**Hand-over after the customer visit: cordless tracked pool cleaner**

The customer makes pool fittings on its own lines and has its own tool room. Its dealers want a battery cleaner for owners of private pools who are tired of hoses and floating cables. The customer wants to make most of the pieces itself and buy in only standard parts.

**Use**
- Cleans floor, walls and waterline unattended, in pools up to 150 m2 and 3 m deep.
- Chlorinated or salt water; left in full sun between runs.
- The owner lifts it out by hand with about 5 L of water still in it. Allow 130 N on the grip.
- Debris is emptied from above, without tools.

**Targets**
- 60,000 a year.
- No larger than 400 x 400 x 280 mm, to fit the dealers' shelf. At most 9 kg dry.
- 65 W in all, for 1.5 hours at full power.
- Pumps at least 10 m3/h with clean filters.
- Holds back leaves and fine dust down to 20 micron; room for at least 2 L of debris.
- IP68 at 3 m, continuously.
- No opening wider than 8 mm on the way to a turning pump wheel; this comes from their safety engineer.
- The pump must not keep running out of the water.

**Must fit**
- Their battery range: 21.6 V nominal, with the existing 25.2 V, 2.6 A charger.
- The pack stays under 100 Wh, so that it ships under the rules for small lithium batteries.

**Money**
- Shop price about EUR 450, so the factory cost should be near EUR 150. They will pay for dryness and run time, not for extras.

Processes and suppliers are open.

---

## What a wall asks of 8 kg

On a wall the tracks grip only if something presses them on. The robot must therefore weigh almost nothing in water, and the pump must push it sideways. I budget 8 kg dry and aim for less than 2 N flooded. With a grip of 0.45, the wall then needs at least 2 / 0.45 = 4.4 N of pressing force.

The other load cases:
- 3 m of water: 0.3 bar on everything dry.
- Lifting out: (8 + 5) kg x 9.81 = 128 N, so 130 N on the handle.
- A clogged filter: I allow 0.05 bar of suction.

## Choices that set the layout

| Question | Chosen | Alternative | Why it loses |
|---|---|---|---|
| Jet | Upright axial pump, outlet on top | Outlet at the tail | Its reaction does not press on the wall |
| Dry space | One housing for battery, board and three motors | A pod for each motor | Still three shaft seals, plus more gaskets and wet leads |
| Debris | Basket behind the housing | The same basket on top of it | 142 + 177 mm = 319 mm, over the 280 allowed |
| Brush drive | Gears from the front wheels | Its own motor | Another gearmotor, shaft seal and driver, against the cost aim |
| Track tension | Fixed axles, belt stretched on | Sprung idler | More pieces on each side |

The cost aim also gives all four corners the same wheel. The rear ones carry a ring gear that they do not use.

## Power inside 100 Wh

The charger fixes six cells in series. Two strings of 2.3 Ah give 21.6 V x 4.6 Ah = 99 Wh, and 99 / 65 = 1.5 h. A third string would make 149 Wh. The pack lies at the bottom of the housing, which keeps the centre of mass low.

The 65 W divide into 45 W for the pump and 10 W for each track.

## From a dry motor to a wet track

Each track has a brushed 50:1 gearmotor turning at 96 rpm on 24 V; on the pack's nominal 21.6 V, this and the speeds below are about a tenth lower. An Oldham coupling drives an 8 mm stainless shaft through a 688 bearing and a twin-lip seal. Outside, a 15-tooth pinion of module 2 drives a 60-tooth ring inside the front wheel, which turns at 24 rpm. One turn moves the belt 72 x 6.62 = 477 mm, so it travels at 11.4 m/min.

- **Need:** I allow 0.2 N m for each brush half, which is 0.2 x 60 / 19 = 0.63 N m at the wheel. Climbing adds little.
- **Available:** 1.7 N m rated; the current limit allows 4 N m.
- **Coupling:** 4 / 4 = 1 N m at the limit, against its 1.6 N m.
- **Pinion tooth:** 4 N m / 60 mm = 67 N over 7.3 mm of shared width gives about 16 MPa, low for acetal, which yields at about 65.

The brush is split. Each half has a 19-tooth gear in its own wheel's ring and turns at 76 rpm. At 109 mm across, its fins move at 26 m/min, more than twice the travel speed, so they sweep.

The belt is moulded 0.6 mm smaller in radius than the wheels' lands, which stretches it by about 0.5%. Wheels turn on polyethylene bushes lubricated by water. No running piece is nylon, because it swells in water and the wheel bore has only 0.3 mm of play.

## The pump and its guards

Five blades with a lead of 50 mm turn at 2,600 rpm in a 58 mm throat. Without slip they would move 17 m3/h; I count on two thirds, 11.5 m3/h. That leaves the 42 mm nozzle at 2.3 m/s and pushes with 3.2 kg/s x 2.3 m/s, or about 7.3 N. I estimate 0.12 N m at the shaft, against 0.13 N m rated, so the margin is thin; if more is measured, the blades need less lead.

Twenty-four bars guard the duct's mouth, and rings and spokes guard the outlet. The widest gap is 7.6 mm. The outlet's bars cover about a quarter of the jet, so thrust must be measured with the grille on.

The motor hangs on a 2 mm aluminium plate under the housing cover, which passes its heat to the water.

## Two filters in turn

Water rises through two flaps into a basket with 180 micron mesh. The basket's flange closes the deck of a well, whose only way to the pump leads through a pleated 10 micron panel. A fine panel alone would be covered by the first leaves.

At 0.05 bar, each long wall of the well carries 0.005 N/mm2 x 231 x 150 mm = 170 N. Ribs pass this to the sealed unit and the tail wall.

## Trim and trapped air

Moulded foam behind the side panels displaces about 0.27 L a side, and a block behind the front bulkhead 0.25 L, to carry the heavy nose. Trapped air would spoil the balance, so the brush cores are pierced and the basket's lid has two vent stacks.

## Materials and tools at 60,000 a year

| Pieces | Material | Process and what it asks |
|---|---|---|
| Chassis, well, duct, brush cores, retaining discs | ABS | Injection moulding; draft, slides for side holes |
| Shell, lid, handle, grille, covers, panels, bezels | ASA, for the sun | Injection moulding; 2.5 mm skin on shell and lid |
| Housing, its cover, battery clamp | PC-ABS V0 | Injection moulding; seal seats bored afterwards |
| Wheels, gears, brush plugs, hinge blocks, port cap | Acetal | Injection moulding; cap tapped |
| Bushes | HDPE | Injection moulding |
| Impeller, hinge arms, brush bracket | PBT-GF30 | Injection moulding |
| Light guide, accents | PC | Injection moulding |
| Basket, its lid and handle, filter holder | PP | Injection moulding, the basket over its mesh |
| Mesh panels | Polyester fabric | Die cutting |
| Tracks, brush sleeves | EPDM | Compression moulding |
| Gasket, flaps | Silicone | Compression moulding |
| Floats; battery pads | Foam | Moulded; die cut |
| Drive shafts | 316 | Turned, milled, seal land ground |
| Sense pins | 316 | Cold headed, thread rolled |
| Motor brackets; pump plate | Galvanised steel; aluminium | Stamped |
| Lid springs | 304 | Coiled |
| Boards | FR4 | Etched, placed |

Motors, battery, couplings, bearings, seals, glands, transducers, button, socket, fine filter and screws are bought. Suppliers must be asked whether the fine filter and the pump motor with its stepped shaft are standard parts.

## Leads

Motor and battery leads stay in the dry housing. Five jacketed leads leave through glands to the charging socket, button, light and two transducers, each with a wet in-line plug. Loops over 200 mm long let the cover stand clear while it is plugged in. No lead crosses a turning joint.

## Building and opening it

The sealed unit is built and leak-tested first. It is lowered into the chassis, and the pinion bushes go in from outside. Their noses enter the housing and line it up before its four feet are screwed down. Well, filters and the dressed shell follow, then brushes, gears, wheels, tracks, side panels and covers.

The owner presses the tail latch, swings the lid open, lifts out the basket and draws the fine filter. To take a wheel off, both wheel covers on that side, the side panel and the track come off first, then the wheel's screw and disc. The panel's clips have square hooks, so they are released from inside, with the shell off.

## Against the brief

- **Size:** met, about 361 x 360 x 250 mm over lugs, wheel covers and port cap, within 400 x 400 x 280.
- **Mass:** not shown; 8 kg is the budget against 9, and the pieces' masses must be added up.
- **Power and run time:** not shown; 99 / 65 = 1.5 h with a new pack, but the motors alone take the 65 W. The pump's share must come down by what the board draws; ageing will shorten the run.
- **Battery and charger:** met, 99 Wh against 100, 21.6 V, charged to 6 x 4.2 = 25.2 V.
- **150 m2:** to be tested, in two runs; one pass over the floor without overlap takes 150 / (11.4 x 0.24) = 55 min at the 24 V speed. A square pool 3 m deep adds 4 x 12.25 x 3 = 147 m2 of wall, so at 21.6 V the whole takes about 2 h, against 1.5 h at full power. One charge is too little for the largest pool, so the controller makes walls and floor separate runs of about 1 h each, with a recharge between them. It remembers which is due, and each start takes that one. The customer must say whether this still counts as unattended.
- **Walls and waterline:** to be tested; 7.3 N x 0.45 = 3.3 N of grip against under 2 N of weight. More than about 250 g of sand will probably keep it on the floor, so the controller takes the walls first, while the basket is empty.
- **Flow:** to be tested, 11.5 m3/h expected.
- **Filtration:** to be tested; the panel is rated at 10 micron, but the hull's seams, which have no gaskets, and the two vent holes in the basket's lid let some unfiltered water past it; if dust comes through, the seams need gaskets and the vents small float valves.
- **Debris:** met, about 2.7 L against 2.
- **IP68 at 3 m:** to be tested, above all the three shaft seals; the housing's bending at 0.3 bar has yet to be calculated.
- **Openings:** met, 7.6 mm against 8.
- **Pump out of water:** to be tested; two bare pins sense the water.
- **130 N on the handle:** to be tested; 130 x 104 / 4 = 3,380 N mm on a section modulus of about 280 mm3 gives 12 MPa at mid-grip. The shell's bosses, loaded sideways, need their own sum.
- **Emptying:** met, from above and by hand.
- **Salt, chlorine, sun:** to be tested, with the battery's heat in the sun; if the 304 lid springs pit, they must be 316.
- **60,000 a year:** not shown; the processes suit it, as nearly every piece comes from a mould or die, but cavities and cycle times are still to be planned, above all for 120,000 tracks.
- **EUR 150:** not costed; the gear-driven brushes, fixed axles and one wheel for all corners serve it.

Open weak spots: the belt has no adjuster. At stall, 4 N m / 76 mm = 53 N pulls against about 5 N of tension in each run, so one run goes slack. A lower current limit or an idler must prevent skipping, and this needs a test. The drives have no brake, only gearbox drag; if they run on, the H-bridges must short the motors.

There is no separate emergency stop. Holding the button for 2.5 s stops all drives, but that is too long with fingers or hair caught in a brush or track. During a run the controller therefore stops all three motors as soon as the button is pressed. A second press does not restart them: the long hold must first switch the robot off. The hold has a timer of its own, so it is also the backup if the controller hangs. That is too slow as well, so a hard-wired stop must be settled with the safety engineer. A run begins only once the two pins sense water, so that tracks and brushes stand still while the robot is carried to the pool. None of these controller routines is in the model yet.

design.py (build123d, millimetres) builds the pieces and their assembly, and ends with product, the parts list, where each made piece names the folder of its shop programs. Its other words: bodies: what moves as one, the first standing still; joins: how the copies of a body hold; joints: a tree, each at 0 in the pose drawn; after: joints that move first; holds_by: the pair that keeps a setting, or hand, or load; stops: copies that meet at the end of a range; couples: gears, screws, belts and cables; rolls: how it runs on the floor; cables: drawn only; order: each copy with the way it comes from, and how far; show: about six seconds of the product at work; comes_out: pulls right out; along: threaded on before the wire is fixed; in_place: wound, tied or threaded where it sits; limbs: a latch, tab or flap that bends as part of its piece; yearly: how many are made in a year; spec: the ratings, loads, sizes and flows of such a product; drives: what moves each axis; tools: tool points with their payload. Part 1 of 4:

FILE: design.py
"""Cordless tracked pool cleaner. The front is -x, the left side -y; the origin lies on the floor between the four wheels."""

import functools
import math

from build123d import *
from build123d.topology import SkipClean


# ---------------------------------------------------------------- general
DRAFT, BOSS_DRAFT = 0.6, 1  # degrees on moulded walls, and on bosses and stems
SLOPE, BOSS_SLOPE = (math.tan(math.radians(angle)) for angle in (DRAFT, BOSS_DRAFT))
SEAT_L = 7.5  # a journal or seat is moulded without draft over this length
WALL = 2.5
GAP = 0.3  # between mouldings that meet without touching
HULL_GAP = 0.1  # in seams that the pump sucks on
SIDES = (-1, 1)  # left, right
UP, DOWN, AHEAD, BACK = (0, 0, 1), (0, 0, -1), (-1, 0, 0), (1, 0, 0)
# Thread-forming screws, ISO 7049: pilot hole, clearance hole, boss
TAPPING = {2.9: (2.3, 3.2, 6.2), 3.5: (2.8, 3.9, 7.2), 4.2: (3.4, 4.6, 8.6)}
M3_CLEAR = 3.4

# ---------------------------------------------------------------- running gear
# Heights named _T are measured outward from the chassis wall.
WHEEL_X, AXLE_Z = 96, 84
SIDE_Y = 130  # outside of the chassis wall
TRACK_W, TRACK_T = 45, 25  # width and middle
BELT_IN_R, BELT_OUT_R, LUG_R = 73, 77.5, 84  # as moulded
LUGS, LUG_ROOT, LUG_TIP = 64, 5.8, 3.2
BELT_TEETH, WHEEL_TEETH = 130, 72
BELT_PITCH = 4 * WHEEL_X / (BELT_TEETH - WHEEL_TEETH)  # in the middle of the stretched belt's thickness, where it bends
LAND_R = WHEEL_TEETH * BELT_PITCH / (2 * math.pi) - (BELT_OUT_R - BELT_IN_R) / 2
DRUM_R = 65
TOOTH, TOOTH_T = (4.6, 2, 5.1), (19, 31.5)  # root, tip and height of a driving tooth
GUIDE, GUIDE_T = (5.4, 3.3, 7.7), (31.5, 37)  # its tall outer end, which runs between the fins and the cover
FIN, FIN_T = [(DRUM_R - 1, 2.4), (69, 2.1), (70, 1.5), (71.5, 1.2)], 31  # radii and widths of a wheel's tooth, and its end
WEB_T, WHEEL_IN_T, WHEEL_OUT_T = (15.5, 18.5), 3, 37
HUB_D, HUB_T, JOURNAL_D = 34, (5, 29), 28
STUB_D, STUB_PAD_T = 22, 3
SPOKES, WINDOW_R = 4, (22, 56.2)
CATCH_R, CATCH_T, CATCH_W = 53.6, (27, 29.5), 14  # bars that the cover's tabs catch under
FRONT_WHEEL_TURN = 360 / WHEEL_TEETH
MODULE, RING_TEETH, PINION_TEETH, BRUSH_TEETH = 2, 60, 15, 19
BACKLASH, GEAR_W, GEAR_T = 0.35, 8, 6.8
PINION_BEARING = 36  # degrees up from the rear, about the front axle
PINION_X = -WHEEL_X + MODULE * (RING_TEETH - PINION_TEETH) / 2 * math.cos(math.radians(PINION_BEARING))
PINION_Z = AXLE_Z + MODULE * (RING_TEETH - PINION_TEETH) / 2 * math.sin(math.radians(PINION_BEARING))
BUSH_BORE, BUSH_D, BUSH_PRESS, BUSH_L, BUSH_FLANGE, BUSH_T = 14.35, 18, 0.2, 8, 1.2, 5.2  # the press closes the bore by 0.1
BUSH_KEY = (1, 2, 3)  # height, width, length
PILOT_D, PILOT_L, PILOT_BORE_D = 17.6, 6, 17.7  # a pinion bush's nose, and its seat in the housing
STEM_D = 14
COVER_R, COVER_FACE_R, COVER_T, COVER_WALL = 72, 65.3, (37.6, 45, 50), 2.4  # rim, shoulder, face
PETALS, PETAL_DEPTH, GROOVE_DEPTH = 5, 4.5, 3
# Half outlines along the radius: radius, half width, corner
PETAL_EDGE = [(7.5, 0, 10), (30, 16.2, 10), (48, 21, 9), (62.4, 12.5, 2.5), (64.6, 0, 9.6)]
PETAL_FLOOR = [(25, 0, 5), (29, 10.5, 5), (44, 16.5, 7), (55.2, 11.5, 4), (57.8, 0, 7.4)]
GROOVE_EDGE = [(24, 0, 1), (24.2, 3.2, 1), (40, 4.2, 6), (58.2, 7.8, 3), (58.8, 0, 3)]
GROOVE_FLOOR = [(48, 0, 1), (48.1, 2.6, 0.8), (51, 3.6, 1), (54.2, 4.8, 1.2), (54.6, 0, 2)]
PANEL_HALF_H, PANEL_ARC_R, PANEL_TIP_X, PANEL_T = 72.3, 76.8, 68, (40, 47.5)
PANEL_WAIST, PANEL_FLARE, PANEL_SINK = 14, 42, 1.8
PANEL_POSTS = [(x, z) for x in (-24, 24) for z in (-52, 52)]
CLIP_Z, CLIP_W = 30, 12
POST_D, SIDE_FLOAT_HALF_H = 7.4, 63

# ---------------------------------------------------------------- brush
BRUSH_R, FINS = 54.5, 28
BRUSH_Z = BRUSH_R  # the fins sweep the floor
BRUSH_X = -WHEEL_X - math.sqrt((MODULE * (RING_TEETH - BRUSH_TEETH) / 2) ** 2 - (AXLE_Z - BRUSH_Z) ** 2)
BRUSH_BEARING = math.degrees(math.atan2(BRUSH_Z - AXLE_Z, BRUSH_X + WHEEL_X))
FIN_PHASE = -94.5  # the lowest fin, in degrees from the rear
SLEEVE_R, FIN_ROOT, FIN_TIP, FIN_SLITS, SLIT_DEPTH, SLIT_W = 37.5, 5.2, 0.8, 5, 7, (1, 1.4)
BRUSH_Y, BRUSH_L = 3.6, 118.4  # inner end and length of a half
CORE_D, CORE_KEYS, KEY_W, SLEEVE_STRETCH = 67.6, 4, 3, 0.021
PLUG_FLANGE, PLUG_THRUST, PLUG_SOCKET, STEM_FLATS = 2.5, 2.3, 14.5, 11
FLOOD_HOLES, FLOOD_R, FLOOD_D = 6, 25.5, 8  # let the air out of a core, and the water in
BRACKET_W, BRACKET_SCREWS = 4, [(-54, y) for y in (-9, 9)]
BRACKET_FOOT, BRACKET_KEEL, BRACKET_PIN_D, BRACKET_PINS = (36, 4), 9, 4, [(-36, y) for y in (-12, 12)]

# ---------------------------------------------------------------- shell and lid
# The skin is laid through rings, from the top down. Each row runs from the middle of the nose to the middle of the
# tail: x, y
SKIN_RINGS = [
    [(-127, 0, 234, 30), (-123, 71.5, 234, 6), (-113, 79, 234, 2), (-101, 88, 234, 3), (-77, 106, 234, 3), (20, 106, 234, 20), (88, 106, 234, 2), (121, 106, 234, 28), (125, 0, 234, 50)],
    [(-153, 0, 212, 38), (-148, 82, 213, 8), (-136, 91, 213.6, 2), (-120, 103, 214.3, 3), (-84, 130, 216, 3), (20, 130, 216, 20), (100, 130, 216, 2), (140, 130, 216, 37), (144.2, 0, 216, 60)],
    [(-155.2, 0, 194, 38), (-150, 82.5, 194, 8), (-138, 91.7, 193.5, 2), (-122, 103.8, 193, 3), (-85, 131.8, 193.5, 3), (20, 131.3, 199.8, 20), (100, 131.2, 201, 2), (143, 131.3, 200, 37), (147.2, 0, 200, 60)],
    [(-155.4, 0, 191.8, 38), (-150.2, 82.6, 191.8, 8), (-138.2, 91.9, 191.3, 2), (-123.4, 105.5, 190.8, 4), (-88, 134.2, 190.8, 6), (20, 133, 197.6, 20), (100, 132, 199, 2), (143.7, 131.8, 198, 37), (147.9, 0, 198, 60)],
    [(-155.8, 0, 186, 38), (-150.6, 83, 186, 8), (-139, 92.5, 185.5, 2), (-129, 117, 185.5, 7), (-102, 138.5, 187.5, 14), (20, 138, 186.5, 20), (104, 137, 184.5, 8), (145.3, 132, 186, 30), (149.2, 0, 186, 60)],
    [(-156.1, 0, 180, 38), (-150.9, 83.3, 180, 8), (-139.6, 93, 179.5, 2), (-135.5, 128, 179, 6), (-116, 143, 182.5, 14), (20, 143, 183, 20), (106, 143, 182.5, 14), (146.4, 131, 179, 20), (150, 0, 179, 60)],
    [(-156.4, 0, 171, 38), (-151.3, 83.6, 171, 8), (-141.5, 93.5, 171, 2), (-141.2, 129.2, 171, 3), (-119, 144, 171, 14), (20, 144, 171, 20), (108, 144, 171, 14), (148.2, 129.8, 168, 12), (151, 0, 170, 60)],
    [(-161.5, 0, 130, 30), (-160.7, 66, 130, 4), (-160.4, 76, 130, 2), (-160.4, 129, 130, 2.5), (-120, 144.8, 130, 14), (20, 144.8, 130, 20), (109, 144.8, 130, 14), (153.6, 128.6, 130, 3), (154.2, 0, 130, 60)],
    [(-162.3, 0, 100, 30), (-161.5, 66, 100, 4), (-161.2, 76, 100, 2), (-161.2, 129.4, 100, 2.5), (-121, 145.4, 100, 14), (20, 145.4, 100, 20), (110, 145.4, 100, 14), (155.6, 129, 100, 3), (156.2, 0, 100, 60)],
]
# The crown: x, height in the middle, height at CROWN_Y
CROWN_Y = 150
CROWN = [(-170, 217.2, 208.5), (-140, 221.2, 212.5), (-113, 224.9, 216.5), (-82, 228.9, 219.8), (-50, 230.6, 220.5), (0, 231, 220.5), (45, 231, 220.5),
         (80, 230.9, 220.3), (98, 230, 219.8), (114, 228.3, 219), (129, 224.9, 217.5), (140, 220.6, 215.6), (165, 207, 207)]
# Lower edge of the shell over the tracks: x, z, corner
ARCH = [(-156.4, 103, 0), (-155.7, 130, 2), (-133, 178.5, 14), (-103, 180, 10), (106, 180, 10), (139, 169.5, 11), (148.5, 146, 6), (150.3, 122, 0)]
HUMP_BASE, HUMP_TOP = (-93, 32, 76, 222), (-69.5, 16, 52, 237)  # front, rear, half width, height
HUMP_LINE = [(-100, 234.5), (-60, 236.1), (-20, 234.6), (10, 232.6), (40, 231.6)]
PUMP_X, THROAT_D, NOZZLE_D = -16, 58, 42
OUTLET_X, OUTLET_Y, OUTLET_Z, OUTLET_SCREW_Y = 33.5, 44, (231.5, 238.3), 36  # half sizes, seat and top
SEAM_X, SEAM_Z, SEAM_GAP = 33, 215.3, 0.8
LAP_L, LAP_Y = 1.8, 113  # the shell's tongue under the lid's front edge
LINE_W, LINE_DEPTH = 0.7, 0.25  # the fine seams of the nose
NOSE_SEAM, NOSE_SEAM_Z = [(-86, 150, 0), (-86, 106, 20), (-95.5, 45, 25)], 194  # x, y, corner; its lower end
NOSE_ARCH = (14, 208)  # half width and top
ACCENT_AT, ACCENT_LEAN = (0, 130, 216), 0.08  # a point of the flank, and its lean
BEZEL = [(-55.8, 212.4, 2), (19.6, 212.4, 1.5), (22, 208.8, 1), (14.5, 202.6, 1.5), (-52.6, 198.8, 3)]
BARS = [[(-52.3, 210), (16, 210), (14, 208), (-51.8, 208)], [(-51.3, 206.3), (-8, 206.3), (-10, 204.3), (-50.8, 204.3)]]
ACCENT_PLATE = [(-53, 210.8), (17.5, 210.8), (14.6, 207.2), (-6.5, 207.2), (-9.7, 203.5), (-51.4, 203.5)]
BEZEL_HOOKS = [(-46, 202, -1), (6, 205.2, 1)]  # x, z, the way the barb points
HOOK_CATCH = WALL + 0.2
PORT_X, PORT_Y, PORT_Z, PORT_THREAD = -38, 90, 229, 18  # the socket on the left, the button on the right
CAP_RIBS = (24, 12)
LIGHT_X, LIGHT_L, LIGHT_W, LIGHT_SCREW_Y, LIGHT_Z = -100, 64, 8, 46, 210
SONAR_AT = (-160.8, 108, 116)
SONAR_LEAN = math.degrees(math.atan(0.8 / 30))
PANEL_HOLE = 16.4  # takes an M16 body
GRIP_WINDOW = [(78, 132), (96, 172.4)]  # half width, height
HANDLE_X, HANDLE_Y, HANDLE_Z, HANDLE_SCREW_Y = -142, 68, (173, 190), 52
BULKHEAD_X, BULKHEAD_Z = -115, 177.5
NOSE_X, NOSE_Y, NOSE_Z, HANGER_T, HANGER_HALF = -126.5, 78, 160, 2.2, 7  # screws behind the grip window
TAIL_SCREW_Y, TAIL_SCREW_Z = 110, 128
HINGE_X, HINGE_Z, HINGE_Y, ARM_W, PIVOT_D = 6, 215, 118, 4, 5
ARM_R, ARM_FOOT_Z, ARM_SCREWS_X, LID_OPEN = (29.5, 36.5), (208, 213), (52, 66), 92
BLOCK_W, BLOCK_Z, BLOCK_SCREW_X = 10, (208.5, 211.5), 11
BLOCK_Y = HINGE_Y - ARM_W / 2 - GAP - BLOCK_W / 2
LID_AIR_GAP = 6  # parts the lid's ribs at the crown, so that the air behind them reaches the outlet
LATCH_W, LATCH_SLIT, LATCH_Z, LIP_Z, BARB_Z = 30, 1, 176, 206, 210
SPRING_X, SPRING_Y, SPRING_TOP, SPRING_POST_L, SPRING = 82, 76, 225, 13, (0.6, 8, 8, 26)  # wire, outside, active coils, free length

# ---------------------------------------------------------------- chassis
TUB_WALL = 3.5
FLOOR_Z = (18, 18 + TUB_WALL)
TUB_Y = 125.7  # inside, at the floor
TAIL_X, TAIL_Z, TAIL_R = 148.4, 140, 31
HOOD_R = 57
FENDER = [(130, 162), (131.3, 168.5), (135, 174), (141.5, 178.2)]  # y, z of the flare over the track
INTAKE_X, INTAKE_Y, INTAKE_Z = (73, 109), 83, 41
SCRAPER_X, SCRAPER_Z = INTAKE_X[1] + 2.5, 9  # the rib behind the intake, and its lower edge
LEAD_WAY, LEAD_WAY_DEPTH = (103, 107), 4.5  # notches in the bulkhead for the transducers' leads
FLAP_L, FLAP_W, FLAP_H, FLAP_PLUGS, FLAP_EDGE, FLAP_SEAT, PLUG_D = 80, 37, 1.5, (-28, 0, 28), 5, TUB_WALL, 3.4
FLAP_Y, DRAIN_Z, DRAIN_SLOTS = 42, 91, 6
WELL_PLAN, WELL_TOP, WELL_SLOTS = (34, 136.5, 115.5), 172, 20  # the filter well's inside at its top: front, rear, half width
SPOUT_Y, SPOUT_Z = FLAP_Y - 1.3, (61.5, 84.5)  # leads from the well to the inner drain slots
WELL_SCREWS = [(x, y) for x in (56, 104) for y in (-121.2, 121.2)]

# ---------------------------------------------------------------- sealed unit
BOX_X, BOX_Y, BOX_TOP, BOX_WALL = (-81, 12), 102, 160, 3.8  # inside, at the rim
SUMP_Y, SUMP_Z, SHELF_Z = 72, 37, 86
BOX_CHAMFER = [(-56.5, 75), (-81, 105.6)]
BOX_FEET = [(x, y) for x in (-46, 0) for y in (-56, 56)]
CORD, GROOVE_W, GROOVE_H, RIM_LIP = 3, 3.8, 2.3, 2.2
RIM_W = 2 * RIM_LIP + GROOVE_W
FLANGE_W, FLANGE_H, BOX_SCREW_OUT, BOX_BOSS_L = 15.2, 5, 10.5, 13  # widths are from the inside of the wall
BOX_SCREWS = [(x + s * BOX_SCREW_OUT, y) for x, s in zip(BOX_X, SIDES) for y in (-88, -44, 0, 44, 88)] + [(sum(BOX_X) / 2, s * (BOX_Y + BOX_SCREW_OUT)) for s in SIDES]
LID_Z = BOX_TOP + 3.5
PROP_X = (12, 22)  # the cover's ears, on which the chassis's side walls lean under the pump's suction
SEAL_D, SEAL_W, SHAFT_D, SHAFT_FLAT = 16, 5, 8, 3  # bearing 688 and lip seal 8 x 16 x 5 share a bore
BEARING_Y, SHAFT_END_Y, SHAFT_FLAT_L = 103.5, 126, 11
COUPLING_D, COUPLING_L, COUPLING_HUB_L, COUPLING_Y = 15, 16, 5.4, 84.6
COLLAR_D, COLLAR_L, MOTOR_SHAFT_D, MOTOR_FLAT = 10, 2, 6, 2.5
MOTOR_Y, MOTOR_D, MOTOR_CAN_D, MOTOR_PCD, MOTOR_HOLES = 75, 37, 35.8, 31, (30, 90, 150)  # gearmotor face, 37 mm series
SADDLE_Y, SADDLE_PLAY, SADDLE_REACH = 20, 0.25, 6
SHEET, MOUNT_DROP, MOUNT_SCREW_X, MOUNT_SCREW_Y = 1.5, 12.5, 10.5, 10  # the bracket's foot, from the gearmotor's face
PUMP_D, PUMP_L, PUMP_PCD, PUMP_PILOT_D, PUMP_PILOT_L = 52, 53, 36, 14, 4
PLATE_X, PLATE_Y, PLATE_H, PLATE_CORNER = (-36, 25), 72, 2, 5  # from the pump's axis
PUMP_Z, COVER_RIBS_Y, COVER_RIB_H = BOX_TOP - PLATE_H, (22.5, 62), 7
PUMP_SCREWS = [(PUMP_X + x, s * COVER_RIBS_Y[0]) for x in (-20, 20) for s in SIDES] + [(PUMP_X - 5, s * COVER_RIBS_Y[1]) for s in SIDES]
IMPELLER_Z, IMPELLER_H, IMPELLER_SHAFT_D = 194, 14, 6
BLADES, BLADE_H, BLADE_LEAD, IMPELLER_HUB_D = 5, 8, 50, 20
GUARD_BARS, GUARD_R, NOZZLE_Z, VANES = 24, (35.6, 38.4), 209, 4
SHORT_BAR_Z = LID_Z + 3.5  # the rearmost bar ends over the head of a housing screw
DUCT_Z, DUCT_SCREWS = (183, 228.7), [(PUMP_X + 44 * math.cos(math.radians(a)), 44 * math.sin(math.radians(a))) for a in (70, 180, 290)]
GLANDS = {"port": (-8, -84), "left sonar": (-64, -80), "light": (-64, -44), "right sonar": (-64, 80), "button": (-8, 84)}
SENSE_PINS, SENSE_PIN = [(-68, 38), (-68, 52)], (4, 12, 8.6, 2)  # places; shank and head, across and long
PIN_PITCH, PIN_PLAIN, PIN_SLOT = 0.7, 5.5, (1.2, 0.9)  # M4 beyond the plain length; the slot's width and depth
PIN_CORD, PIN_GROOVE = 1.5, (3.9, 1.15)  # radius and depth
BATTERY, BATTERY_X, PAD, PAD_SQUEEZED = (57, 134, 38), -23.5, (38, 110, 2), 1.4
FLOAT_Y, FLOAT_Z, FLOAT_STEPS, FOAM_CORNER = 98, 115, [(76, 15), (30, 20)], 4  # its foot on the bulkhead; heights and thicknesses
CLAMP_Z, CLAMP_EAR_Z, CLAMP_SCREWS = SUMP_Z + BATTERY[2] + 2 * PAD_SQUEEZED, 94, [(-20, y) for y in (-82, 82)]
BOARD, BOARD_X, BOARD_Z, BOARD_H, BOARD_CORNER, BOARD_HOLE = (60, 132), -23, 86.5, 1.6, 3, 3.2
LEAD_NOTCH = (23, -30, 8)  # for the battery's lead: x, y, width
LEAD_D, LEAD_BEND, LAMP_LEAD_Y, PLUG_H, COUPLER_D, COUPLER_L = 3.5, 13, -28, 6, 9, 32
COUPLERS = {"panel": (-35, 118, 195), "sonar": (-128, 106, 144.8), "light": (LIGHT_X, 3, 197)}  # middles of the in-line plugs
SOCKETS = {"battery": (10, -32), "port": (18, -54), "left sonar": (-4, -57), "light": (-4, -49), "left motor": (-4, -41), "thermistor": (18, -45),
           "pump": (18, 36), "pump sensors": (16, 45), "button": (18, 54), "right sonar": (-4, 57), "sense pins": (-4, 49), "right motor": (-4, 41)}  # from the board's middle
# Corners of the service loops in the housing. Each lead is over 200 long, so the cover can stand 130 above the rim while it is plugged in
LOOPS = {"port": [(-8, -84, 126), (-68, -77, 143), (-54, -37, 140), (-5, -54, 149)], "left sonar": [(-64, -80, 133), (-76, -23, 129), (-61, -9, 149), (-27, -57, 152)],
         "light": [(-64, -44, 138), (-11, -92, 114), (16, -70, 137), (-27, -49, 144)], "right sonar": [(-64, 80, 135), (-70, -7, 129), (-42, -2, 155), (-60, 44, 145), (-27, 57, 114)],
         "button": [(-8, 84, 136), (-51, 81, 146), (-53, 24, 144), (4, 32, 151), (-5, 54, 122)], "pump": [(-5, 40, 134), (-25, 85, 98), (-32, 99, 137), (-43, 33, 139), (-5, 36, 114)],
         "pump sensors": [(-8, 47, 142), (-6, 79, 122), (-20, 102, 153), (-54, 86, 144), (-7, 45, 113)], "sense pins": [(5, 92, 100), (5, 101, 129), (-27, 49, 138)]}
BOARD_SCREWS = [(x, y) for x in (-13, 26) for y in (-62, 62)] + [(26, 0)]  # from the board's middle

# ---------------------------------------------------------------- filters
BASKET_X, BASKET_Y, BASKET_Z, BASKET_WALL, BASKET_R = (48, 133), 112, (28, 205), 2.2, (8, 22)
BASKET_PLAY, BASKET_FOOT, BASKET_FLANGE = 1, (3, 6), (6, 3.5)  # in the well's deck; chamfer; reach at the front and elsewhere
MESH_H, MESH_Z, MESH_LONG, MESH_SHORT, MESH_X, MESH_LAP, MESH_CORNER = 0.5, (46, 168), 174, 52, 83.5, 4, 2
CHIMNEY_Z, CHIMNEY_FLARE = 52, (5, 8)
HOLDER_Y, HOLDER_D, HOLDER_H, FILTER, FILTER_SQUEEZE = 97, 11, 150.4, (180, 132, 9), 0.3
SLOT_PITCH = (FILTER[0] - 6) / WELL_SLOTS
WELL_RIB_Y, WELL_RIB_W, WELL_RIB_R, WELL_RIB_PLAY = 4 * SLOT_PITCH, 1.8, 0.5, 0.5  # ribs on the well's long walls, their roots' radius and their play at the sealed unit
WELL_LIP_Y, WELL_LIP_H = 90, 2.2  # half length and thickness of the lip along its rear rim
GRIP_SCREW_Y, GRIP_BAR_Z, GRIP_H = 48, 7, 14
EYE_X, EYE_Z, EYE_Y, EYE_R, EAR_W, EYE_PIN, BASKET_LID_OPEN = 41.8, 201.5, (88, 98), 3.5, 5, (3, 12, 5.2, 1.8), 253.1  # pin: shank and head, across and long
NIB_Z, NIB_W, NIB_REACH, THUMB_W, THUMB_T, THUMB_Z = 190, 12, 2.2, 24, 1.6, 183
SKIRT_GAP, SKIRT_T, SKIRT_H = 0.4, 1.6, 5
VENT_Y, VENT_D, VENT_BORE, VENT_H, VENT_WALL = BASKET_Y - 20, 2.5, 6, 12, 1.8  # stacks on the basket's lid, high enough for the air to bubble out of their holes
RIB_AIR_GAP = 3  # between the ribs of the basket's lid and its inner rim: the air's way to the stacks


# ================================================================ features
def rounded(points, closed=True):
    """A wire through (x, y, z, corner) points, each corner blended over its length."""
    spots = [Vector(*p[:3]) for p in points]
    toward = lambda k, j: spots[k] + (spots[j % len(spots)] - spots[k]).normalized() * points[k][3]
    ends = [(toward(k, k - 1), toward(k, k + 1)) for k in range(len(spots))]
    edges = []
    for k, (start, end) in enumerate(ends):
        if points[k][3]:
            edges.append(Edge.make_bezier(start, spots[k], end))
        if closed or k < len(spots) - 1:
            edges.append(Edge.make_line(end, ends[(k + 1) % len(ends)][0]))
    return Wire(edges)


def both_sides(half):
    """A closed row of points from its half, whose first and last point lie on y = 0."""
    return [*half, *((p[0], -p[1], *p[2:]) for p in half[-2:0:-1])]


def inset(points, depth):
    """The closed row of points, moved inward by depth in plan."""
    turn = math.copysign(1, sum(a[0] * b[1] - b[0] * a[1] for a, b in zip(points, [*points[1:], points[0]])))
    moved = []
    for a, p, b in zip([points[-1], *points], points, [*points[1:], points[0]]):
        u, v = (Vector(s[1] - t[1], t[0] - s[0]).normalized() * turn for s, t in ((a, p), (p, b)))
        step = (u + v) * (depth / (1 + u.dot(v)))
        moved.append((p[0] + step.X, p[1] + step.Y, *p[2:]))
    return moved


def outline(points, z=0.0):
    """A closed wire at height z through (x, y) or (x, y, corner) points."""
    return rounded([(p[0], p[1], z, p[2] if len(p) > 2 else 0) for p in points])


def tapered(*wires):
    return Solid.make_loft(list(wires), ruled=True)


def prism(points, z0, z1, draft=0.0):
    """The outline at z0, raised to z1, and narrowing that way by the draft."""
    if not draft:
        return Solid.extrude(Face(outline(points, z0)), (0, 0, z1 - z0))
    return tapered(outline(points, z0), outline(inset(points, abs(z1 - z0) * math.tan(math.radians(draft))), z1))


def across(points, y0, y1):
    """A side outline of (x, z) points, drawn from y0 to y1."""
    return Plane.XZ * prism(points, -y0, -y1)


def lengthwise(points, x0, x1):
    """An end outline of (y, z) points, drawn from x0 to x1."""
    return Plane.YZ * prism(points, x0, x1)


def frame(x0, x1, y0, y1, z, r=0.0):
    """A rectangle at height z. r: its corner radius, or one for the corners at x0 and one for those at x1."""
    face = Face(Wire.make_polygon([(x0, y0, z), (x1, y0, z), (x1, y1, z), (x0, y1, z)]))
    for x, radius in zip((x0, x1), r if isinstance(r, tuple) else (r, r)):
        if radius > 0:
            face = face.fillet_2d(radius, [v for v in face.vertices() if abs(v.X - x) < 1e-6])
    return face.outer_wire()


def block(x0, x1, y0, y1, z0, z1, r=0.0, draft=0.0):
    """A block of these sizes at z0 that narrows toward z1 by the draft."""
    (x0, x1), (y0, y1), less = sorted((x0, x1)), sorted((y0, y1)), abs(z1 - z0) * math.tan(math.radians(draft))
    if not draft:
        return Solid.extrude(Face(frame(x0, x1, y0, y1, z0, r)), (0, 0, z1 - z0))
    smaller = tuple(k and k - less for k in (r if isinstance(r, tuple) else (r, r)))
    return tapered(frame(x0, x1, y0, y1, z0, r), frame(x0 + less, x1 - less, y0 + less, y1 - less, z1, smaller))


def peg(at, d, length, way=UP, draft=0.0):
    """A pin or hole, d across where it starts, that narrows along its way by the draft."""
    plane = Plane(origin=at, z_dir=way)
    if not draft:
        return Solid.make_cylinder(d / 2, length, plane)
    return Solid.make_cone(d / 2, d / 2 - length * math.tan(math.radians(draft)), length, plane)


def turned(profile):
    """The (radius, z) outline turned about z."""
    return Solid.revolve(Face(Plane.XZ * outline(profile)), 360, Axis.Z)


def boss(at, size, length, way=UP):
    """A screw boss whose free end lies at "at", and which runs along its way into a wall."""
    return peg(at, TAPPING[size][2], length, way, -BOSS_DRAFT)


def pilot(at, size, depth, way=UP):
    """The cored hole for a thread-forming screw, with its lead-in and its draft."""
    r, less = TAPPING[size][0] / 2 + 0.08, min(depth * 0.014, 0.28)
    return Plane(origin=at, z_dir=way) * turned([(0, 0), (r + 0.35, 0), (r, 0.5), (r - less, depth), (0, depth)])


def clearance(at, size, depth, way=UP):
    return peg(at, TAPPING[size][1], depth, way)


def around(shape, count, start=0.0):
    return [Rot(0, 0, start + 360 * k / count) * shape for k in range(count)]


def polar(r, degrees):
    return r * math.cos(math.radians(degrees)), r * math.sin(math.radians(degrees))


def gear_face(teeth, tip, root, thickness):
    """Involute teeth of 20 degrees, the first on +x. thickness: of a tooth at the pitch circle."""
    pitch = MODULE * teeth / 2
    base = pitch * math.cos(math.radians(20))
    involute = lambda r: math.tan(a := math.acos(min(base / r, 1))) - a
    half = lambda r: math.degrees(thickness / (2 * pitch) + involute(pitch) - involute(r))
    low, edges = max(base, root), []
    for k in range(teeth):
        at = lambda r, side, tooth=k: polar(r, 360 * tooth / teeth + side * half(r))
        radii = (low, (low + tip) / 2, tip)
        edges += [Edge.make_three_point_arc(*(at(r, side) for r in radii)) for side in SIDES]
        edges += [Edge.make_line(at(tip, -1), at(tip, 1)), Edge.make_line(at(root, 1), at(root, -1, k + 1))]
        if root < base:
            edges += [Edge.make_line(at(root, side), at(low, side)) for side in SIDES]
    return Face(Wire(edges))


def spur_face(teeth):
    return gear_face(teeth, MODULE * (teeth / 2 + 1), MODULE * (teeth / 2 - 1.25), (math.pi * MODULE - BACKLASH) / 2)


def on_side(side, x, z, t=0.0, turn=0.0):
    """A place on the left (-1) or right (1) wall: its z points outward, its x is turned up from the rear by turn."""
    c, s = polar(1, turn)
    return Plane(origin=(x, side * (SIDE_Y + t), z), x_dir=(c, 0, s), z_dir=(0, side, 0)).location


# ================================================================ shell and lid
def crown_z(x, y):
    """Height of the crown, near enough to end a hole under it."""
    a, b = next((a, b) for a, b in zip(CROWN, CROWN[1:]) if x <= b[0])
    middle, edge = (a[k] + (b[k] - a[k]) * (x - a[0]) / (b[0] - a[0]) for k in (1, 2))
    return middle - (middle - edge) * (y / CROWN_Y) ** 2


def tail_x(z, y=0.0):
    """Outside of the tail wall at height z, on the middle plane or on its flat part at y."""
    share = lambda corner, middle: max(abs(y), middle[3] / 2) / corner[1]
    line = [tuple(middle[k] + (corner[k] - middle[k]) * share(corner, middle) for k in (2, 0)) for *_, corner, middle in SKIN_RINGS]
    (z1, x1), (z0, x0) = next((a, b) for a, b in zip(line, line[1:]) if z >= b[0])
    return x0 + (x1 - x0) * (z - z0) / (z1 - z0)


def under_line(points, y, floor):
    """The side outline at y of all that lies under a smooth line of (x, z) points."""
    top = [Vector(x, y, z) for x, z in points]
    corners = [top[-1], Vector(top[-1].X, y, floor), Vector(top[0].X, y, floor), top[0]]
    return Wire([Edge.make_spline(top, parameters=[p.X for p in top]), *(Edge.make_line(a, b) for a, b in zip(corners, corners[1:]))])


def outlet_outline(less=0.0):
    x, y = OUTLET_X - less, OUTLET_Y - less
    return [(a, b, x - 6) for a, b in ((-x, -y), (x, -y), (x, y), (-x, y))]


@functools.cache
def skin(depth=0.0):
    """The body of shell and lid, or what lies depth under its surface."""
    rings = [rounded([(x, y, z - 0.8 * depth, c) for x, y, z, c in inset(both_sides(ring), depth)]) for ring in SKIN_RINGS]
    crown = Solid.make_loft([under_line([(row[0], row[k] - depth) for row in CROWN], y, 90) for y, k in ((-CROWN_Y, 2), (0, 1), (CROWN_Y, 2))])
    hump = tapered(*(outline(inset([(x0, -y, y - 18), (x1, -y, y - 26), (x1, y, y - 26), (x0, y, y - 18)], depth), z - 0.6 * depth) for x0, x1, y, z in (HUMP_BASE, HUMP_TOP)))
    hump &= Solid.extrude(Face(under_line([(x, z - depth) for x, z in HUMP_LINE], -CROWN_Y, 200)), (0, 2 * CROWN_Y, 0))
    with SkipClean(), BuildPart() as body:
        add(tapered(*rings) & crown, clean=False)
        add([hump, *(peg((PORT_X, s * PORT_Y, PORT_Z - depth), 33 - 1.2 * depth, 8, DOWN, -25) for s in SIDES)])  # with the seats of socket and button
        add(Pos(PUMP_X, 0) * prism(outlet_outline(-GAP - depth), OUTLET_Z[0] - depth, 245, -3), mode=Mode.SUBTRACT)  # seat of the grille
    return body.part.solid()


def under_arch(grow=0.0):
    """All that lies under the shell's lower edge, or under a line so much higher."""
    line = [(-260, ARCH[0][1], 0), *ARCH, (260, ARCH[-1][1], 0), (260, -60, 0), (-260, -60, 0)]
    return across(inset(line, -grow), -260, 260)


def flank(side):
    """The plane of the shell's flank, in which x runs to the rear and z points outward."""
    return Plane(origin=(ACCENT_AT[0], side * ACCENT_AT[1], ACCENT_AT[2]), x_dir=BACK, z_dir=(0, side, ACCENT_LEAN))


def on_flank(points):
    """(x, z) points of the left side as they lie in the flank's plane."""
    return [(p[0], p[1] - ACCENT_AT[2], *p[2:]) for p in points]


def grip_window():
    (low_y, low_z), (high_y, high_z) = GRIP_WINDOW
    return lengthwise([(-low_y, low_z, 8), (low_y, low_z, 8), (high_y, high_z, 0), (-high_y, high_z, 0)], -200, -134)


def sonar_holes():
    return [peg((-200, s * SONAR_AT[1], SONAR_AT[2]), PANEL_HOLE, 44, BACK) for s in SIDES]


def hook_slots(side):
    return [block(x - way * 1.6, x + way * 0.55, side * 126, side * 190, z - 1.6, z + 1.3) for x, z, way in BEZEL_HOOKS]


TAIL_SEAT_X = tail_x(TAIL_SCREW_Z, TAIL_SCREW_Y) - 0.6


def tail_holes():
    """Spot-faced holes for the two screws in the skirt."""
    hole = turned([(0, -4), (TAPPING[3.5][1] / 2, -4), (TAPPING[3.5][1] / 2, 0), (3.7, 0), (3.7, 50), (0, 50)])
    return [Plane(origin=(TAIL_SEAT_X, s * TAIL_SCREW_Y, TAIL_SCREW_Z), z_dir=BACK) * hole for s in SIDES]


def latch_finger():
    """The finger on the latch tongue, which reaches up behind the lid's lip, with its barb. The basket's lid stops it before the tongue is overbent."""
    back = lambda z, d: (tail_x(z + 0.8 * WALL) - WALL - d, z)
    top = SEAM_Z - 1.2
    return across([back(LIP_Z - 10, -1), back(LIP_Z - 1.4, -1), back(LIP_Z - 1.4, GAP), back(BARB_Z + 0.2, GAP), back(BARB_Z + 0.2, -1.3), back(BARB_Z + 1.1, -1.3),
                   back(top, GAP), back(top, 1.3), back(LIP_Z - 2, 2.4), back(LIP_Z - 10, 0.6)], -7, 7)


LIP_Y = LATCH_W / 2 + LATCH_SLIT - 0.2


def latch_cuts():
    """The notch for the lid's lip, and the slits that free the latch tongue."""
    half, out = LATCH_W / 2, LATCH_W / 2 + LATCH_SLIT
    return lengthwise([(-out, LATCH_Z), (-half, LATCH_Z), (-half, LIP_Z - 0.4), (half, LIP_Z - 0.4), (half, LATCH_Z), (out, LATCH_Z), (out, SEAM_Z + 1), (-out, SEAM_Z + 1)], 138.8, 200)


def shell_bosses():
    """x, y, height of the free end and screw of each boss that hangs under the shell."""
    return ([(HANDLE_X, s * HANDLE_SCREW_Y, HANDLE_Z[1], 3.5) for s in SIDES] + [(LIGHT_X, s * LIGHT_SCREW_Y, LIGHT_Z + WALL, 2.9) for s in SIDES]
            + [(HINGE_X + k * BLOCK_SCREW_X, s * BLOCK_Y, BLOCK_Z[1], 2.9) for s in SIDES for k in SIDES])


def nose_hanger(y):
    """A channel that hangs from the crown to a boss on the bulkhead."""
    plan, low, high = (NOSE_X - HANGER_T, NOSE_X, y - HANGER_HALF, y + HANGER_HALF), NOSE_Z - 6, NOSE_Z + 5
    cheek = lambda v: tapered(frame(NOSE_X - 5, NOSE_X - 1, v - 0.7, v + 0.7, low), frame(NOSE_X - 14, NOSE_X - 1, v - 1.3, v + 1.3, 230))
    return block(*plan, low, high).fuse(block(*plan, high, 230, draft=-DRAFT), *(cheek(y + s * (HANGER_HALF - 1.2)) for s in SIDES))


def nose_holes():
    return [clearance((NOSE_X + 0.2, s * NOSE_Y, NOSE_Z), 4.2, 70, AHEAD) for s in SIDES]


def light_slot(more=0.0):
    x, y = LIGHT_W / 2 + more, LIGHT_L / 2 + more
    return block(LIGHT_X - x, LIGHT_X + x, -y, y, 218, 236, x - 0.5)


def lid_opening():
    return block(SEAM_X - SEAM_GAP / 2, 200, -200, 200, SEAM_Z - HULL_GAP / 2, 260)


def lid_lap():
    """All that lies under the lid's rebate, as far as the shell's tongue reaches."""
    return Pos(0, 0, -2 * HULL_GAP) * skin(WALL / 2) & block(SEAM_X - 2, SEAM_X - SEAM_GAP / 2 + LAP_L, -LAP_Y, LAP_Y, SEAM_Z - 5, 240)


def nose_seams():
    """A fine groove from flank to flank behind the light, and an arch over the grip window."""
    line = [*NOSE_SEAM, *((x, -y, corner) for x, y, corner in NOSE_SEAM[::-1])]
    seam = prism([(x - LINE_W / 2, y, corner) for x, y, corner in line] + [(x + LINE_W / 2, y, corner) for x, y, corner in line[::-1]], NOSE_SEAM_Z, 240)
    arch = lambda half, top: lengthwise([(-half, HANDLE_Z[0] - 3, 0), (-half, top, half - 0.5), (half, top, half - 0.5), (half, HANDLE_Z[0] - 3, 0)], -170, -148)
    return [groove - skin(LINE_DEPTH) for groove in (seam, arch(*NOSE_ARCH) - arch(*(size - LINE_W for size in NOSE_ARCH)))]


def make_shell():
    """ASA moulding: nose, bumper, fenders and tail, with the latch tongue for the lid."""
    outside, within, room, seams = skin(), skin(WALL / 2), skin(WALL), nose_seams()
    ribs = [block(BULKHEAD_X - 0.7, BULKHEAD_X + 0.7, -133, 133, BULKHEAD_Z, 230, draft=-DRAFT)]  # stands on the bulkhead and shuts the suction chamber
    vent = peg((BULKHEAD_X - 4, 0, 218), 2.5, 10)  # lets the air out of the nose
    ribs += [block(-165, HANDLE_X, y - 0.8, y + 0.8, HANDLE_Z[1] + GAP, 230, draft=-DRAFT) for y in (-HANDLE_SCREW_Y, HANDLE_SCREW_Y)]  # brace the handle's bosses
    ribs += [nose_hanger(s * NOSE_Y) for s in SIDES]
    bosses = [boss((x, y, z), size, crown_z(x, y) - WALL / 2 - z) for x, y, z, size in shell_bosses()]
    bosses = [b & within if x == HANDLE_X else b for b, (x, *_) in zip(bosses, shell_bosses())]
    pilots = [pilot((x, y, z), size, crown_z(x, y) - (6 if x == HANDLE_X else 3) - z) for x, y, z, size in shell_bosses()]
    with SkipClean(), BuildPart() as shell:
        add(outside, clean=False)
        add(room, mode=Mode.SUBTRACT)
        add(seams, mode=Mode.SUBTRACT)
        add([under_arch(), lid_opening() - lid_lap(), grip_window(), latch_cuts(), light_slot(0.2)], mode=Mode.SUBTRACT)
        add([latch_finger(), *(rib & within for rib in ribs), *bosses, *(boss((PUMP_X, s * OUTLET_SCREW_Y, OUTLET_Z[0] - 10), 2.9, 9) for s in SIDES)])
        add([*pilots, *(pilot((PUMP_X, s * OUTLET_SCREW_Y, OUTLET_Z[0]), 2.9, 8.5, DOWN) for s in SIDES), peg((PUMP_X, 0, 220), NOZZLE_D, 20),
             *(peg((PORT_X, s * PORT_Y, 220), PANEL_HOLE, 20) for s in SIDES), *sonar_holes(), *tail_holes(), *(hole & block(NOSE_X - 4, NOSE_X + 1, -100, 100, 0, 200) for hole in nose_holes()),
             vent, *hook_slots(-1), *hook_slots(1)], mode=Mode.SUBTRACT)
    return shell.part


def lip_window():
    return block(139, 200, -8, 8, BARB_Z, SEAM_Z - 0.6)


def spring_post():
    """A cross of ribs that guides a lid spring, whose closed end coils are wound onto its root, 0.3 tight; z = 0 is the seat."""
    wire, outside, *_ = SPRING
    r = outside / 2 - wire
    post = turned([(0, -SPRING_POST_L), (r - 1.2, -SPRING_POST_L), (r - 0.4, 1.5 - SPRING_POST_L), (r - 0.2, -2.6), (r + 0.15, -1.6), (r + 0.15, 0), (r + 1.5, 0), (r + 1.6, 5), (0, 5)])
    ribs = around(block(-outside, outside, -0.8, 0.8, 5, -SPRING_POST_L, draft=DRAFT), 4)
    return post & (ribs[0] + ribs[1])


def make_lid():
    """ASA moulding over the basket, with a lip at the tail that the latch catches, and two posts for the springs that throw it up."""
    outside, within, room = skin(), skin(WALL / 2), skin(WALL)
    spots = [(x, s * HINGE_Y, ARM_FOOT_Z[1]) for x in ARM_SCREWS_X for s in SIDES]
    ribs = [block(x - 0.6, x + 0.6, s * LID_AIR_GAP / 2, s * 106, BASKET_LID_Z + GRIP_H + 0.2, 232, draft=-DRAFT) for x in (42, BASKET_MID_X) for s in SIDES]  # the second holds the basket down against the suction
    posts = [Pos(SPRING_X, s * SPRING_Y, SPRING_TOP) * spring_post() for s in SIDES]
    reach = block(SEAM_X + SEAM_GAP / 2, 200, -200, 200, SEAM_Z + HULL_GAP / 2, 260) + block(130, 200, -LIP_Y, LIP_Y, LIP_Z, 220)
    with SkipClean(), BuildPart() as lid:
        add(outside & reach, clean=False)
        add([room, lip_window()], mode=Mode.SUBTRACT)
        add(within & block(SEAM_X, SEAM_X + LAP_L + 0.8, -122, 122, 216, 240), mode=Mode.SUBTRACT)  # rebate over the shell's tongue
        add([feature & within for feature in ribs + posts + [boss(at, 2.9, 14) for at in spots]])
        add([pilot(at, 2.9, 8.6) for at in spots], mode=Mode.SUBTRACT)
    return lid.part


def make_lid_spring():
    """Presses the basket onto its seat with 2.9 N, and lifts the unlatched lid's lip by 12 mm."""
    wire, outside, *_ = SPRING
    return make_ring(outside - 2 * wire, outside, SPRING_TOP - BASKET_LID_Z)


def bezel_hook(x, y, way):
    """A snap arm behind the bezel: its barb catches the inside of the shell."""
    catch = -HOOK_CATCH
    arm = [(-0.6, 1.5), (1.1, 1.5), (1.1, 0), (0.45, 0), (0.45, catch), (1, catch), (1, catch - 0.4), (0.45, catch - 1.8), (-0.55, catch - 1.8)]
    return across([(x + way * u, z) for u, z in arm], y - 1.1, y + 1.1)


def make_left_bezel():
    """ASA frame of the side accent; z = 0 lies on the flank."""
    edge = on_flank(BEZEL)
    with BuildPart() as bezel:
        add(tapered(outline(edge), outline(inset(edge, 0.1), 1.3), outline(inset(edge, 0.9), 2.2)))
        add(prism(inset(edge, 1.2), -1, 1), mode=Mode.SUBTRACT)
        add([prism(inset(on_flank(bar), -0.1), 0, 3) for bar in BARS], mode=Mode.SUBTRACT)
        add([bezel_hook(*hook) for hook in on_flank(BEZEL_HOOKS)])
    return bezel.part


def make_right_bezel():
    with BuildPart() as bezel:
        add(mirror(make_left_bezel(), Plane.XZ, mode=Mode.PRIVATE))
    return bezel.part


def make_left_accent():
    """Tinted polycarbonate insert, shut in behind the bezel; its two bars stand in the bezel's slots."""
    with BuildPart() as accent:
        add(prism(on_flank(ACCENT_PLATE), 0, 0.95))
        add([prism(on_flank(bar), 0.95, 2.2) for bar in BARS])
    return accent.part


def make_right_accent():
    with BuildPart() as accent:
        add(mirror(make_left_accent(), Plane.XZ, mode=Mode.PRIVATE))
    return accent.part


GRILLE_H = OUTLET_Z[1] - OUTLET_Z[0]
GRILLE_SEAT, GRILLE_BAR_Z, GRILLE_RINGS = 2.5, 1.5, (4.4, 13, 21.2)  # no gap is over 8 mm


def make_grille():
    """Guard over the pump's outlet: rings and spokes in a rounded frame from above."""
    with BuildPart() as grille:
        add(tapered(outline(outlet_outline()), outline(outlet_outline(0.05), 1.2), outline(outlet_outline(1.9), GRILLE_H - 0.7), outline(outlet_outline(3), GRILLE_H)))
        add(tapered(outline(outlet_outline(2)), outline(outlet_outline(3.4), GRILLE_H - 2)), mode=Mode.SUBTRACT)
        add(peg((0, 0, 0), THROAT_D + 3, GRILLE_H - 1, draft=-BOSS_DRAFT))
        add([peg((0, s * OUTLET_SCREW_Y, 0), 9.4, GRILLE_H - 1, draft=-BOSS_DRAFT) for s in SIDES])
        add([peg((0, 0, GRILLE_BAR_Z), THROAT_D, GRILLE_H, way, -BOSS_DRAFT) for way in (UP, DOWN)], mode=Mode.SUBTRACT)
        for r in GRILLE_RINGS:
            add(turned([(r - 0.6, GRILLE_BAR_Z), (r + 0.6, GRILLE_BAR_Z), (r + 0.5, GRILLE_H - 0.8), (r - 0.5, GRILLE_H - 0.8)]))
        add(around(block(GRILLE_RINGS[0], THROAT_D / 2 + 0.5, -0.65, 0.65, GRILLE_BAR_Z, GRILLE_H - 0.8, draft=1), 8))
        add([peg((0, s * OUTLET_SCREW_Y, GRILLE_SEAT), 6.2, GRILLE_H, draft=-1) for s in SIDES], mode=Mode.SUBTRACT)
        add([clearance((0, s * OUTLET_SCREW_Y, 0), 2.9, GRILLE_H) for s in SIDES], mode=Mode.SUBTRACT)
    return grille.part


CAP_SEAT, CAP_THREAD, CAP_TOP, CAP_NECK, PORT_PITCH = 4.65, 12.3, 16.7, 18.4, 1.5
CAP_CORE_D = PORT_THREAD - PORT_PITCH


def make_port_cap():
    """Ribbed cap of the charging socket, thread M18 x 1.5, with a stud on top; its rim stops on the shell with the ring squeezed 23%."""
    with BuildPart() as cap:
        add(turned([(11.4, 0), (13, 0), (12.9, 6.2), (11.3, 7), (11.15, CAP_TOP - 0.8), (10.4, CAP_TOP), (1.7, CAP_TOP), (1.7, CAP_NECK), (3, CAP_NECK), (3, 19.2), (2.2, 19.9),
                    (0, 19.9), (0, CAP_TOP - 2), (CAP_CORE_D / 2, CAP_TOP - 2), (CAP_CORE_D / 2, CAP_THREAD), (PORT_THREAD / 2, CAP_THREAD), (PORT_THREAD / 2, CAP_SEAT), (11.3, CAP_SEAT)]))
        add(around(block(12.4, 14, -0.9, 0.9, 0, 6, 0.6, 1), CAP_RIBS[0]))
        add(around(block(10.6, 12.2, -1.1, 1.1, 6, 14, 0.6, 1), CAP_RIBS[1], 15))
    return cap.part


def make_handle():
    """Grip behind the nose: a trough with a round underside and two screw towers."""
    rise, half = HANDLE_Z[1] - HANDLE_Z[0], 6.8

    def trough(less):
        x, y = half - less, HANDLE_Y - less
        return tapered(*(frame(-x + d, x - d, -y + d, y - d, z, x - d - 0.8) for d, z in ((2.6 - less / 2, less), (0.9, 1.3 + less), (0.15, 4.2), (0, rise - 2 + less))))

    with BuildPart() as handle:
        add(trough(0))
        add(trough(2), mode=Mode.SUBTRACT)
        add([peg((0, s * HANDLE_SCREW_Y, 1.6), 11.6, rise - 1.6, draft=BOSS_DRAFT) for s in SIDES])
        add([block(-half + 1, half - 1, y - 0.7, y + 0.7, 1.9, rise - 3, draft=DRAFT) for y in (-26, 0, 26)])
        add([peg((0, s * HANDLE_SCREW_Y, 0), 7.6, rise - WALL, draft=BOSS_DRAFT) for s in SIDES], mode=Mode.SUBTRACT)
        add([clearance((0, s * HANDLE_SCREW_Y, 0), 3.5, rise) for s in SIDES], mode=Mode.SUBTRACT)
    return handle.part


def arm_holes():
    """Screw holes in the hinge arm's foot, which lies along its x."""
    return [clearance((x - HINGE_X, -60, 0), 2.9, 60, (0, 1, 0)) for x in ARM_SCREWS_X]


def make_hinge_arm():
    """Gooseneck that swings the lid clear of the shell; its origin is on the pivot."""
    low, high = (z - HINGE_Z for z in ARM_FOOT_Z)
    with BuildPart() as arm:
        with BuildSketch() as side:
            Circle(ARM_R[1])
            Circle(ARM_R[0], mode=Mode.SUBTRACT)
            Polygon((-3.5, high), (-3.5, -40), (40, -40), (40, high), align=None, mode=Mode.INTERSECT)
            with Locations((0, -ARM_R[1] / 2 + 1)):
                Rectangle(7, ARM_R[1] - 2)
            Circle(4.6)
            Circle(PIVOT_D / 2 + 0.15, mode=Mode.SUBTRACT)
        extrude(side.sketch, ARM_W / 2, both=True)
        add(block(ARM_R[0] + 1, ARM_SCREWS_X[1] - HINGE_X + 5, low, high, -ARM_W, ARM_W))
        add(arm_holes(), mode=Mode.SUBTRACT)
    return arm.part


def block_holes():
    return [clearance((s * BLOCK_SCREW_X, -40, 0), 2.9, 38, (0, 1, 0)) for s in SIDES]


def make_hinge_block():
    """Screwed under the shell, with a pivot for the arm; its origin is on that pivot's axis."""
    low, high = (z - HINGE_Z for z in BLOCK_Z)
    with BuildPart() as holder:
        add(block(-BLOCK_SCREW_X - 4.5, BLOCK_SCREW_X + 4.5, low, high, -BLOCK_W / 2, BLOCK_W / 2, 1))
        Cylinder(4.6, BLOCK_W)
        end = BLOCK_W / 2 + GAP + ARM_W + 0.5
        add(turned([(0, 0), (PIVOT_D / 2, 0), (PIVOT_D / 2, end - 0.5), (PIVOT_D / 2 - 0.5, end), (0, end)]))
        add(peg((0, 0, -BLOCK_W / 2), 4.4, BLOCK_W - WALL, draft=BOSS_DRAFT), mode=Mode.SUBTRACT)
        add(block_holes(), mode=Mode.SUBTRACT)
    return holder.part

LAMP_BOARD, LAMP_BOARD_Z, LAMP_BOARD_CORNER = (11, 68), 3.5, 2


def make_light_guide():
    """Clear cup for the indicator board, whose ridge lies flush in the nose."""
    x, y, roof = LAMP_BOARD[0] / 2 + 0.2, LAMP_BOARD[1] / 2 + 0.2, 10.5
    here = Pos(-LIGHT_X, 0, -LIGHT_Z)
    with BuildPart() as guide:
        add(block(-x - 2, x + 2, -y - 2, y + 2, 0, roof, 4, 1))
        add(block(-5, 5, -LIGHT_SCREW_Y - 5, LIGHT_SCREW_Y + 5, 0, WALL, 4.5))
        add(block(-LIGHT_W / 2, LIGHT_W / 2, -LIGHT_L / 2, LIGHT_L / 2, roof - 1, 22, LIGHT_W / 2 - 0.5, DRAFT) & here * skin())
        add(block(-x - 0.1, x + 0.1, -y - 0.1, y + 0.1, 0, LAMP_BOARD_Z + BOARD_H, 2, 1), mode=Mode.SUBTRACT)
        add(block(-x + 0.9, x - 0.9, -y + 0.9, y - 0.9, 0, roof - 2, 1.5, 1), mode=Mode.SUBTRACT)
        add(block(-2.2, 2.2, -LIGHT_L / 2 + 1.8, LIGHT_L / 2 - 1.8, 0, 14.2, 1.8, 1), mode=Mode.SUBTRACT)
        add([clearance((0, s * LIGHT_SCREW_Y, 0), 2.9, WALL) for s in SIDES], mode=Mode.SUBTRACT)
    return guide.part


# ================================================================ tracks and wheels
def on_belt(share, r):
    """The place on the belt that share of a lap from the middle of its top run, measured at radius r: y points outward, and y = 0 is the axles' line."""
    run, arc = 2 * WHEEL_X, math.pi * r
    half, s = divmod(2 * share * (run + arc) + run / 2, run + arc)
    place = Pos(s - WHEEL_X, 0) if s <= run else Pos(WHEEL_X, 0) * Rot(0, 0, -180 * (s - run) / arc)
    return Rot(0, 0, 180 * half) * place


def make_track():
    """Endless rubber belt, lugs outside and a row of teeth inside. They have one pitch all round, in the middle of its thickness.

    It is drawn as moulded, 0.6 inside the wheels' lands: stretched on by 0.5%, it pulls with about 5 N in each run."""
    def lug_section(r, width, length):
        x, y = width / 2, length / 2
        return Plane.XZ * outline([(-x, 1 - y), (0.8 - x, -y), (x - 0.8, -y), (x, 1 - y), (x, y - 1), (x - 0.8, y), (0.8 - x, y), (-x, y - 1)], -r)

    lug = tapered(lug_section(BELT_OUT_R - 0.5, LUG_ROOT, TRACK_W - 0.2), lug_section(LUG_R, LUG_TIP, TRACK_W - 3))
    lug -= prism([(-0.7, LUG_R + 0.1), (0, LUG_R - 0.6), (0.7, LUG_R + 0.1)], -TRACK_W, TRACK_W)  # sipe
    teeth = [prism([(-root / 2, BELT_IN_R + 0.2), (-tip / 2, BELT_IN_R - high), (tip / 2, BELT_IN_R - high), (root / 2, BELT_IN_R + 0.2)], *(t - TRACK_T for t in span))
             for (root, tip, high), span in ((TOOTH, TOOTH_T), (GUIDE, GUIDE_T))]
    tooth = teeth[0] + teeth[1]
    with BuildPart() as track:
        with BuildSketch() as belt:
            SlotCenterToCenter(2 * WHEEL_X, 2 * BELT_OUT_R)
            SlotCenterToCenter(2 * WHEEL_X, 2 * BELT_IN_R, mode=Mode.SUBTRACT)
        extrude(belt.sketch, TRACK_W / 2, both=True)
        add([on_belt(k / LUGS, LAND_R) * lug for k in range(LUGS)])
        add([on_belt(k / BELT_TEETH, (BELT_IN_R + BELT_OUT_R) / 2) * tooth for k in range(BELT_TEETH)])
    return track.part


def journal_r(t):
    return JOURNAL_D / 2 - SLOPE * (t - HUB_T[0])


def make_wheel():
    """Acetal wheel, z = 0 on the chassis wall: a ring gear inside, a land and thin teeth for the belt, bars for the cover's tabs."""
    low, high = WEB_T
    land, ring, hub, (mouth, bore) = LAND_R, MODULE * (RING_TEETH / 2 + 1.25), HUB_D / 2, (journal_r(t) + GAP / 2 for t in HUB_T)
    with BuildPart() as wheel:
        add(turned([(mouth + 0.5, HUB_T[0]), (hub - 0.15, HUB_T[0]), (hub, low), (land - 2.6, low), (land - 2.4, WHEEL_IN_T), (land, WHEEL_IN_T), (land - 0.15, high - 0.6), (land - 0.8, high),
                    (DRUM_R, high), (DRUM_R - 0.2, WHEEL_OUT_T), (ring + 0.2, WHEEL_OUT_T), (ring, high), (hub, high), (hub - 0.15, HUB_T[1]), (bore, HUB_T[1]), (mouth, HUB_T[0] + 0.5)]))
        gaps = gear_face(RING_TEETH, ring, MODULE * (RING_TEETH / 2 - 0.7), (math.pi * MODULE + BACKLASH) / 2)
        add(peg((0, 0, low), 2 * DRUM_R + 0.8, GEAR_W, DOWN, 1) - Solid.extrude(gaps, (0, 0, low)))
        add(around(prism([(r, -w / 2) for r, w in FIN] + [(r, w / 2) for r, w in FIN[::-1]], high, FIN_T, DRAFT), WHEEL_TEETH))
        with BuildSketch() as windows:
            Circle(WINDOW_R[1])
            Circle(WINDOW_R[0], mode=Mode.SUBTRACT)
            with PolarLocations(0, 2, 180 / SPOKES, 180):
                Rectangle(2 * DRUM_R, 22, mode=Mode.SUBTRACT)
            fillet(windows.vertices(), 3)
        extrude(windows.sketch, high, mode=Mode.SUBTRACT)
        add(around(prism([(hub - 1, -0.9), (ring + 1, -0.9), (ring + 1, 0.9), (hub - 1, 0.9)], high, high + 8, 1), SPOKES, 180 / SPOKES))
        cheeks = [block(CATCH_R, ring + 1, s * CATCH_W / 2, s * (CATCH_W / 2 + 2.2), high, CATCH_T[1], draft=DRAFT) for s in SIDES]
        add([copy for cheek in cheeks for copy in around(cheek, SPOKES)])
        add(around(block(CATCH_R, CATCH_R + 2.2, -CATCH_W / 2 - 1, CATCH_W / 2 + 1, *CATCH_T), SPOKES))
    return wheel.part


def stub_d(t):
    return STUB_D - 2 * SLOPE * (t - STUB_PAD_T)


LUG_W, DISC_T = 5, HUB_T[1] + GAP


def make_wheel_bush():
    """Polyethylene journal that a wheel turns on; two lugs key it to the chassis."""
    tip, flange = journal_r(DISC_T), HUB_T[0] - 0.2
    with BuildPart() as bush:
        add(turned([(stub_d(STUB_PAD_T) / 2 + 0.5, STUB_PAD_T), (HUB_D / 2, STUB_PAD_T), (HUB_D / 2, flange), (journal_r(flange), flange), (tip, DISC_T - 0.6), (tip - 0.6, DISC_T),
                    (stub_d(DISC_T) / 2 + 0.14, DISC_T), (stub_d(STUB_PAD_T) / 2 + 0.14, STUB_PAD_T + 0.5)]))
        add(around(block(13, 16, -LUG_W / 2, LUG_W / 2, 0.6, STUB_PAD_T), 2))
    return bush.part


def make_retaining_disc():
    """Keeps wheel and bush on the stub; four keys stand between the stub's ribs."""
    with BuildPart() as disc:
        add(turned([(0, 0), (HUB_D / 2, 0), (HUB_D / 2, 2), (HUB_D / 2 - 1, 3), (0, 3)]))
        add(around(block(5.2, 7.6, -2.2, 2.2, 0, -2.8, 0.6), 4, 45))
        add(clearance((0, 0, 0), 4.2, 3), mode=Mode.SUBTRACT)
    return disc.part


TAB_R, TAB_W = CATCH_R - 0.15, 11
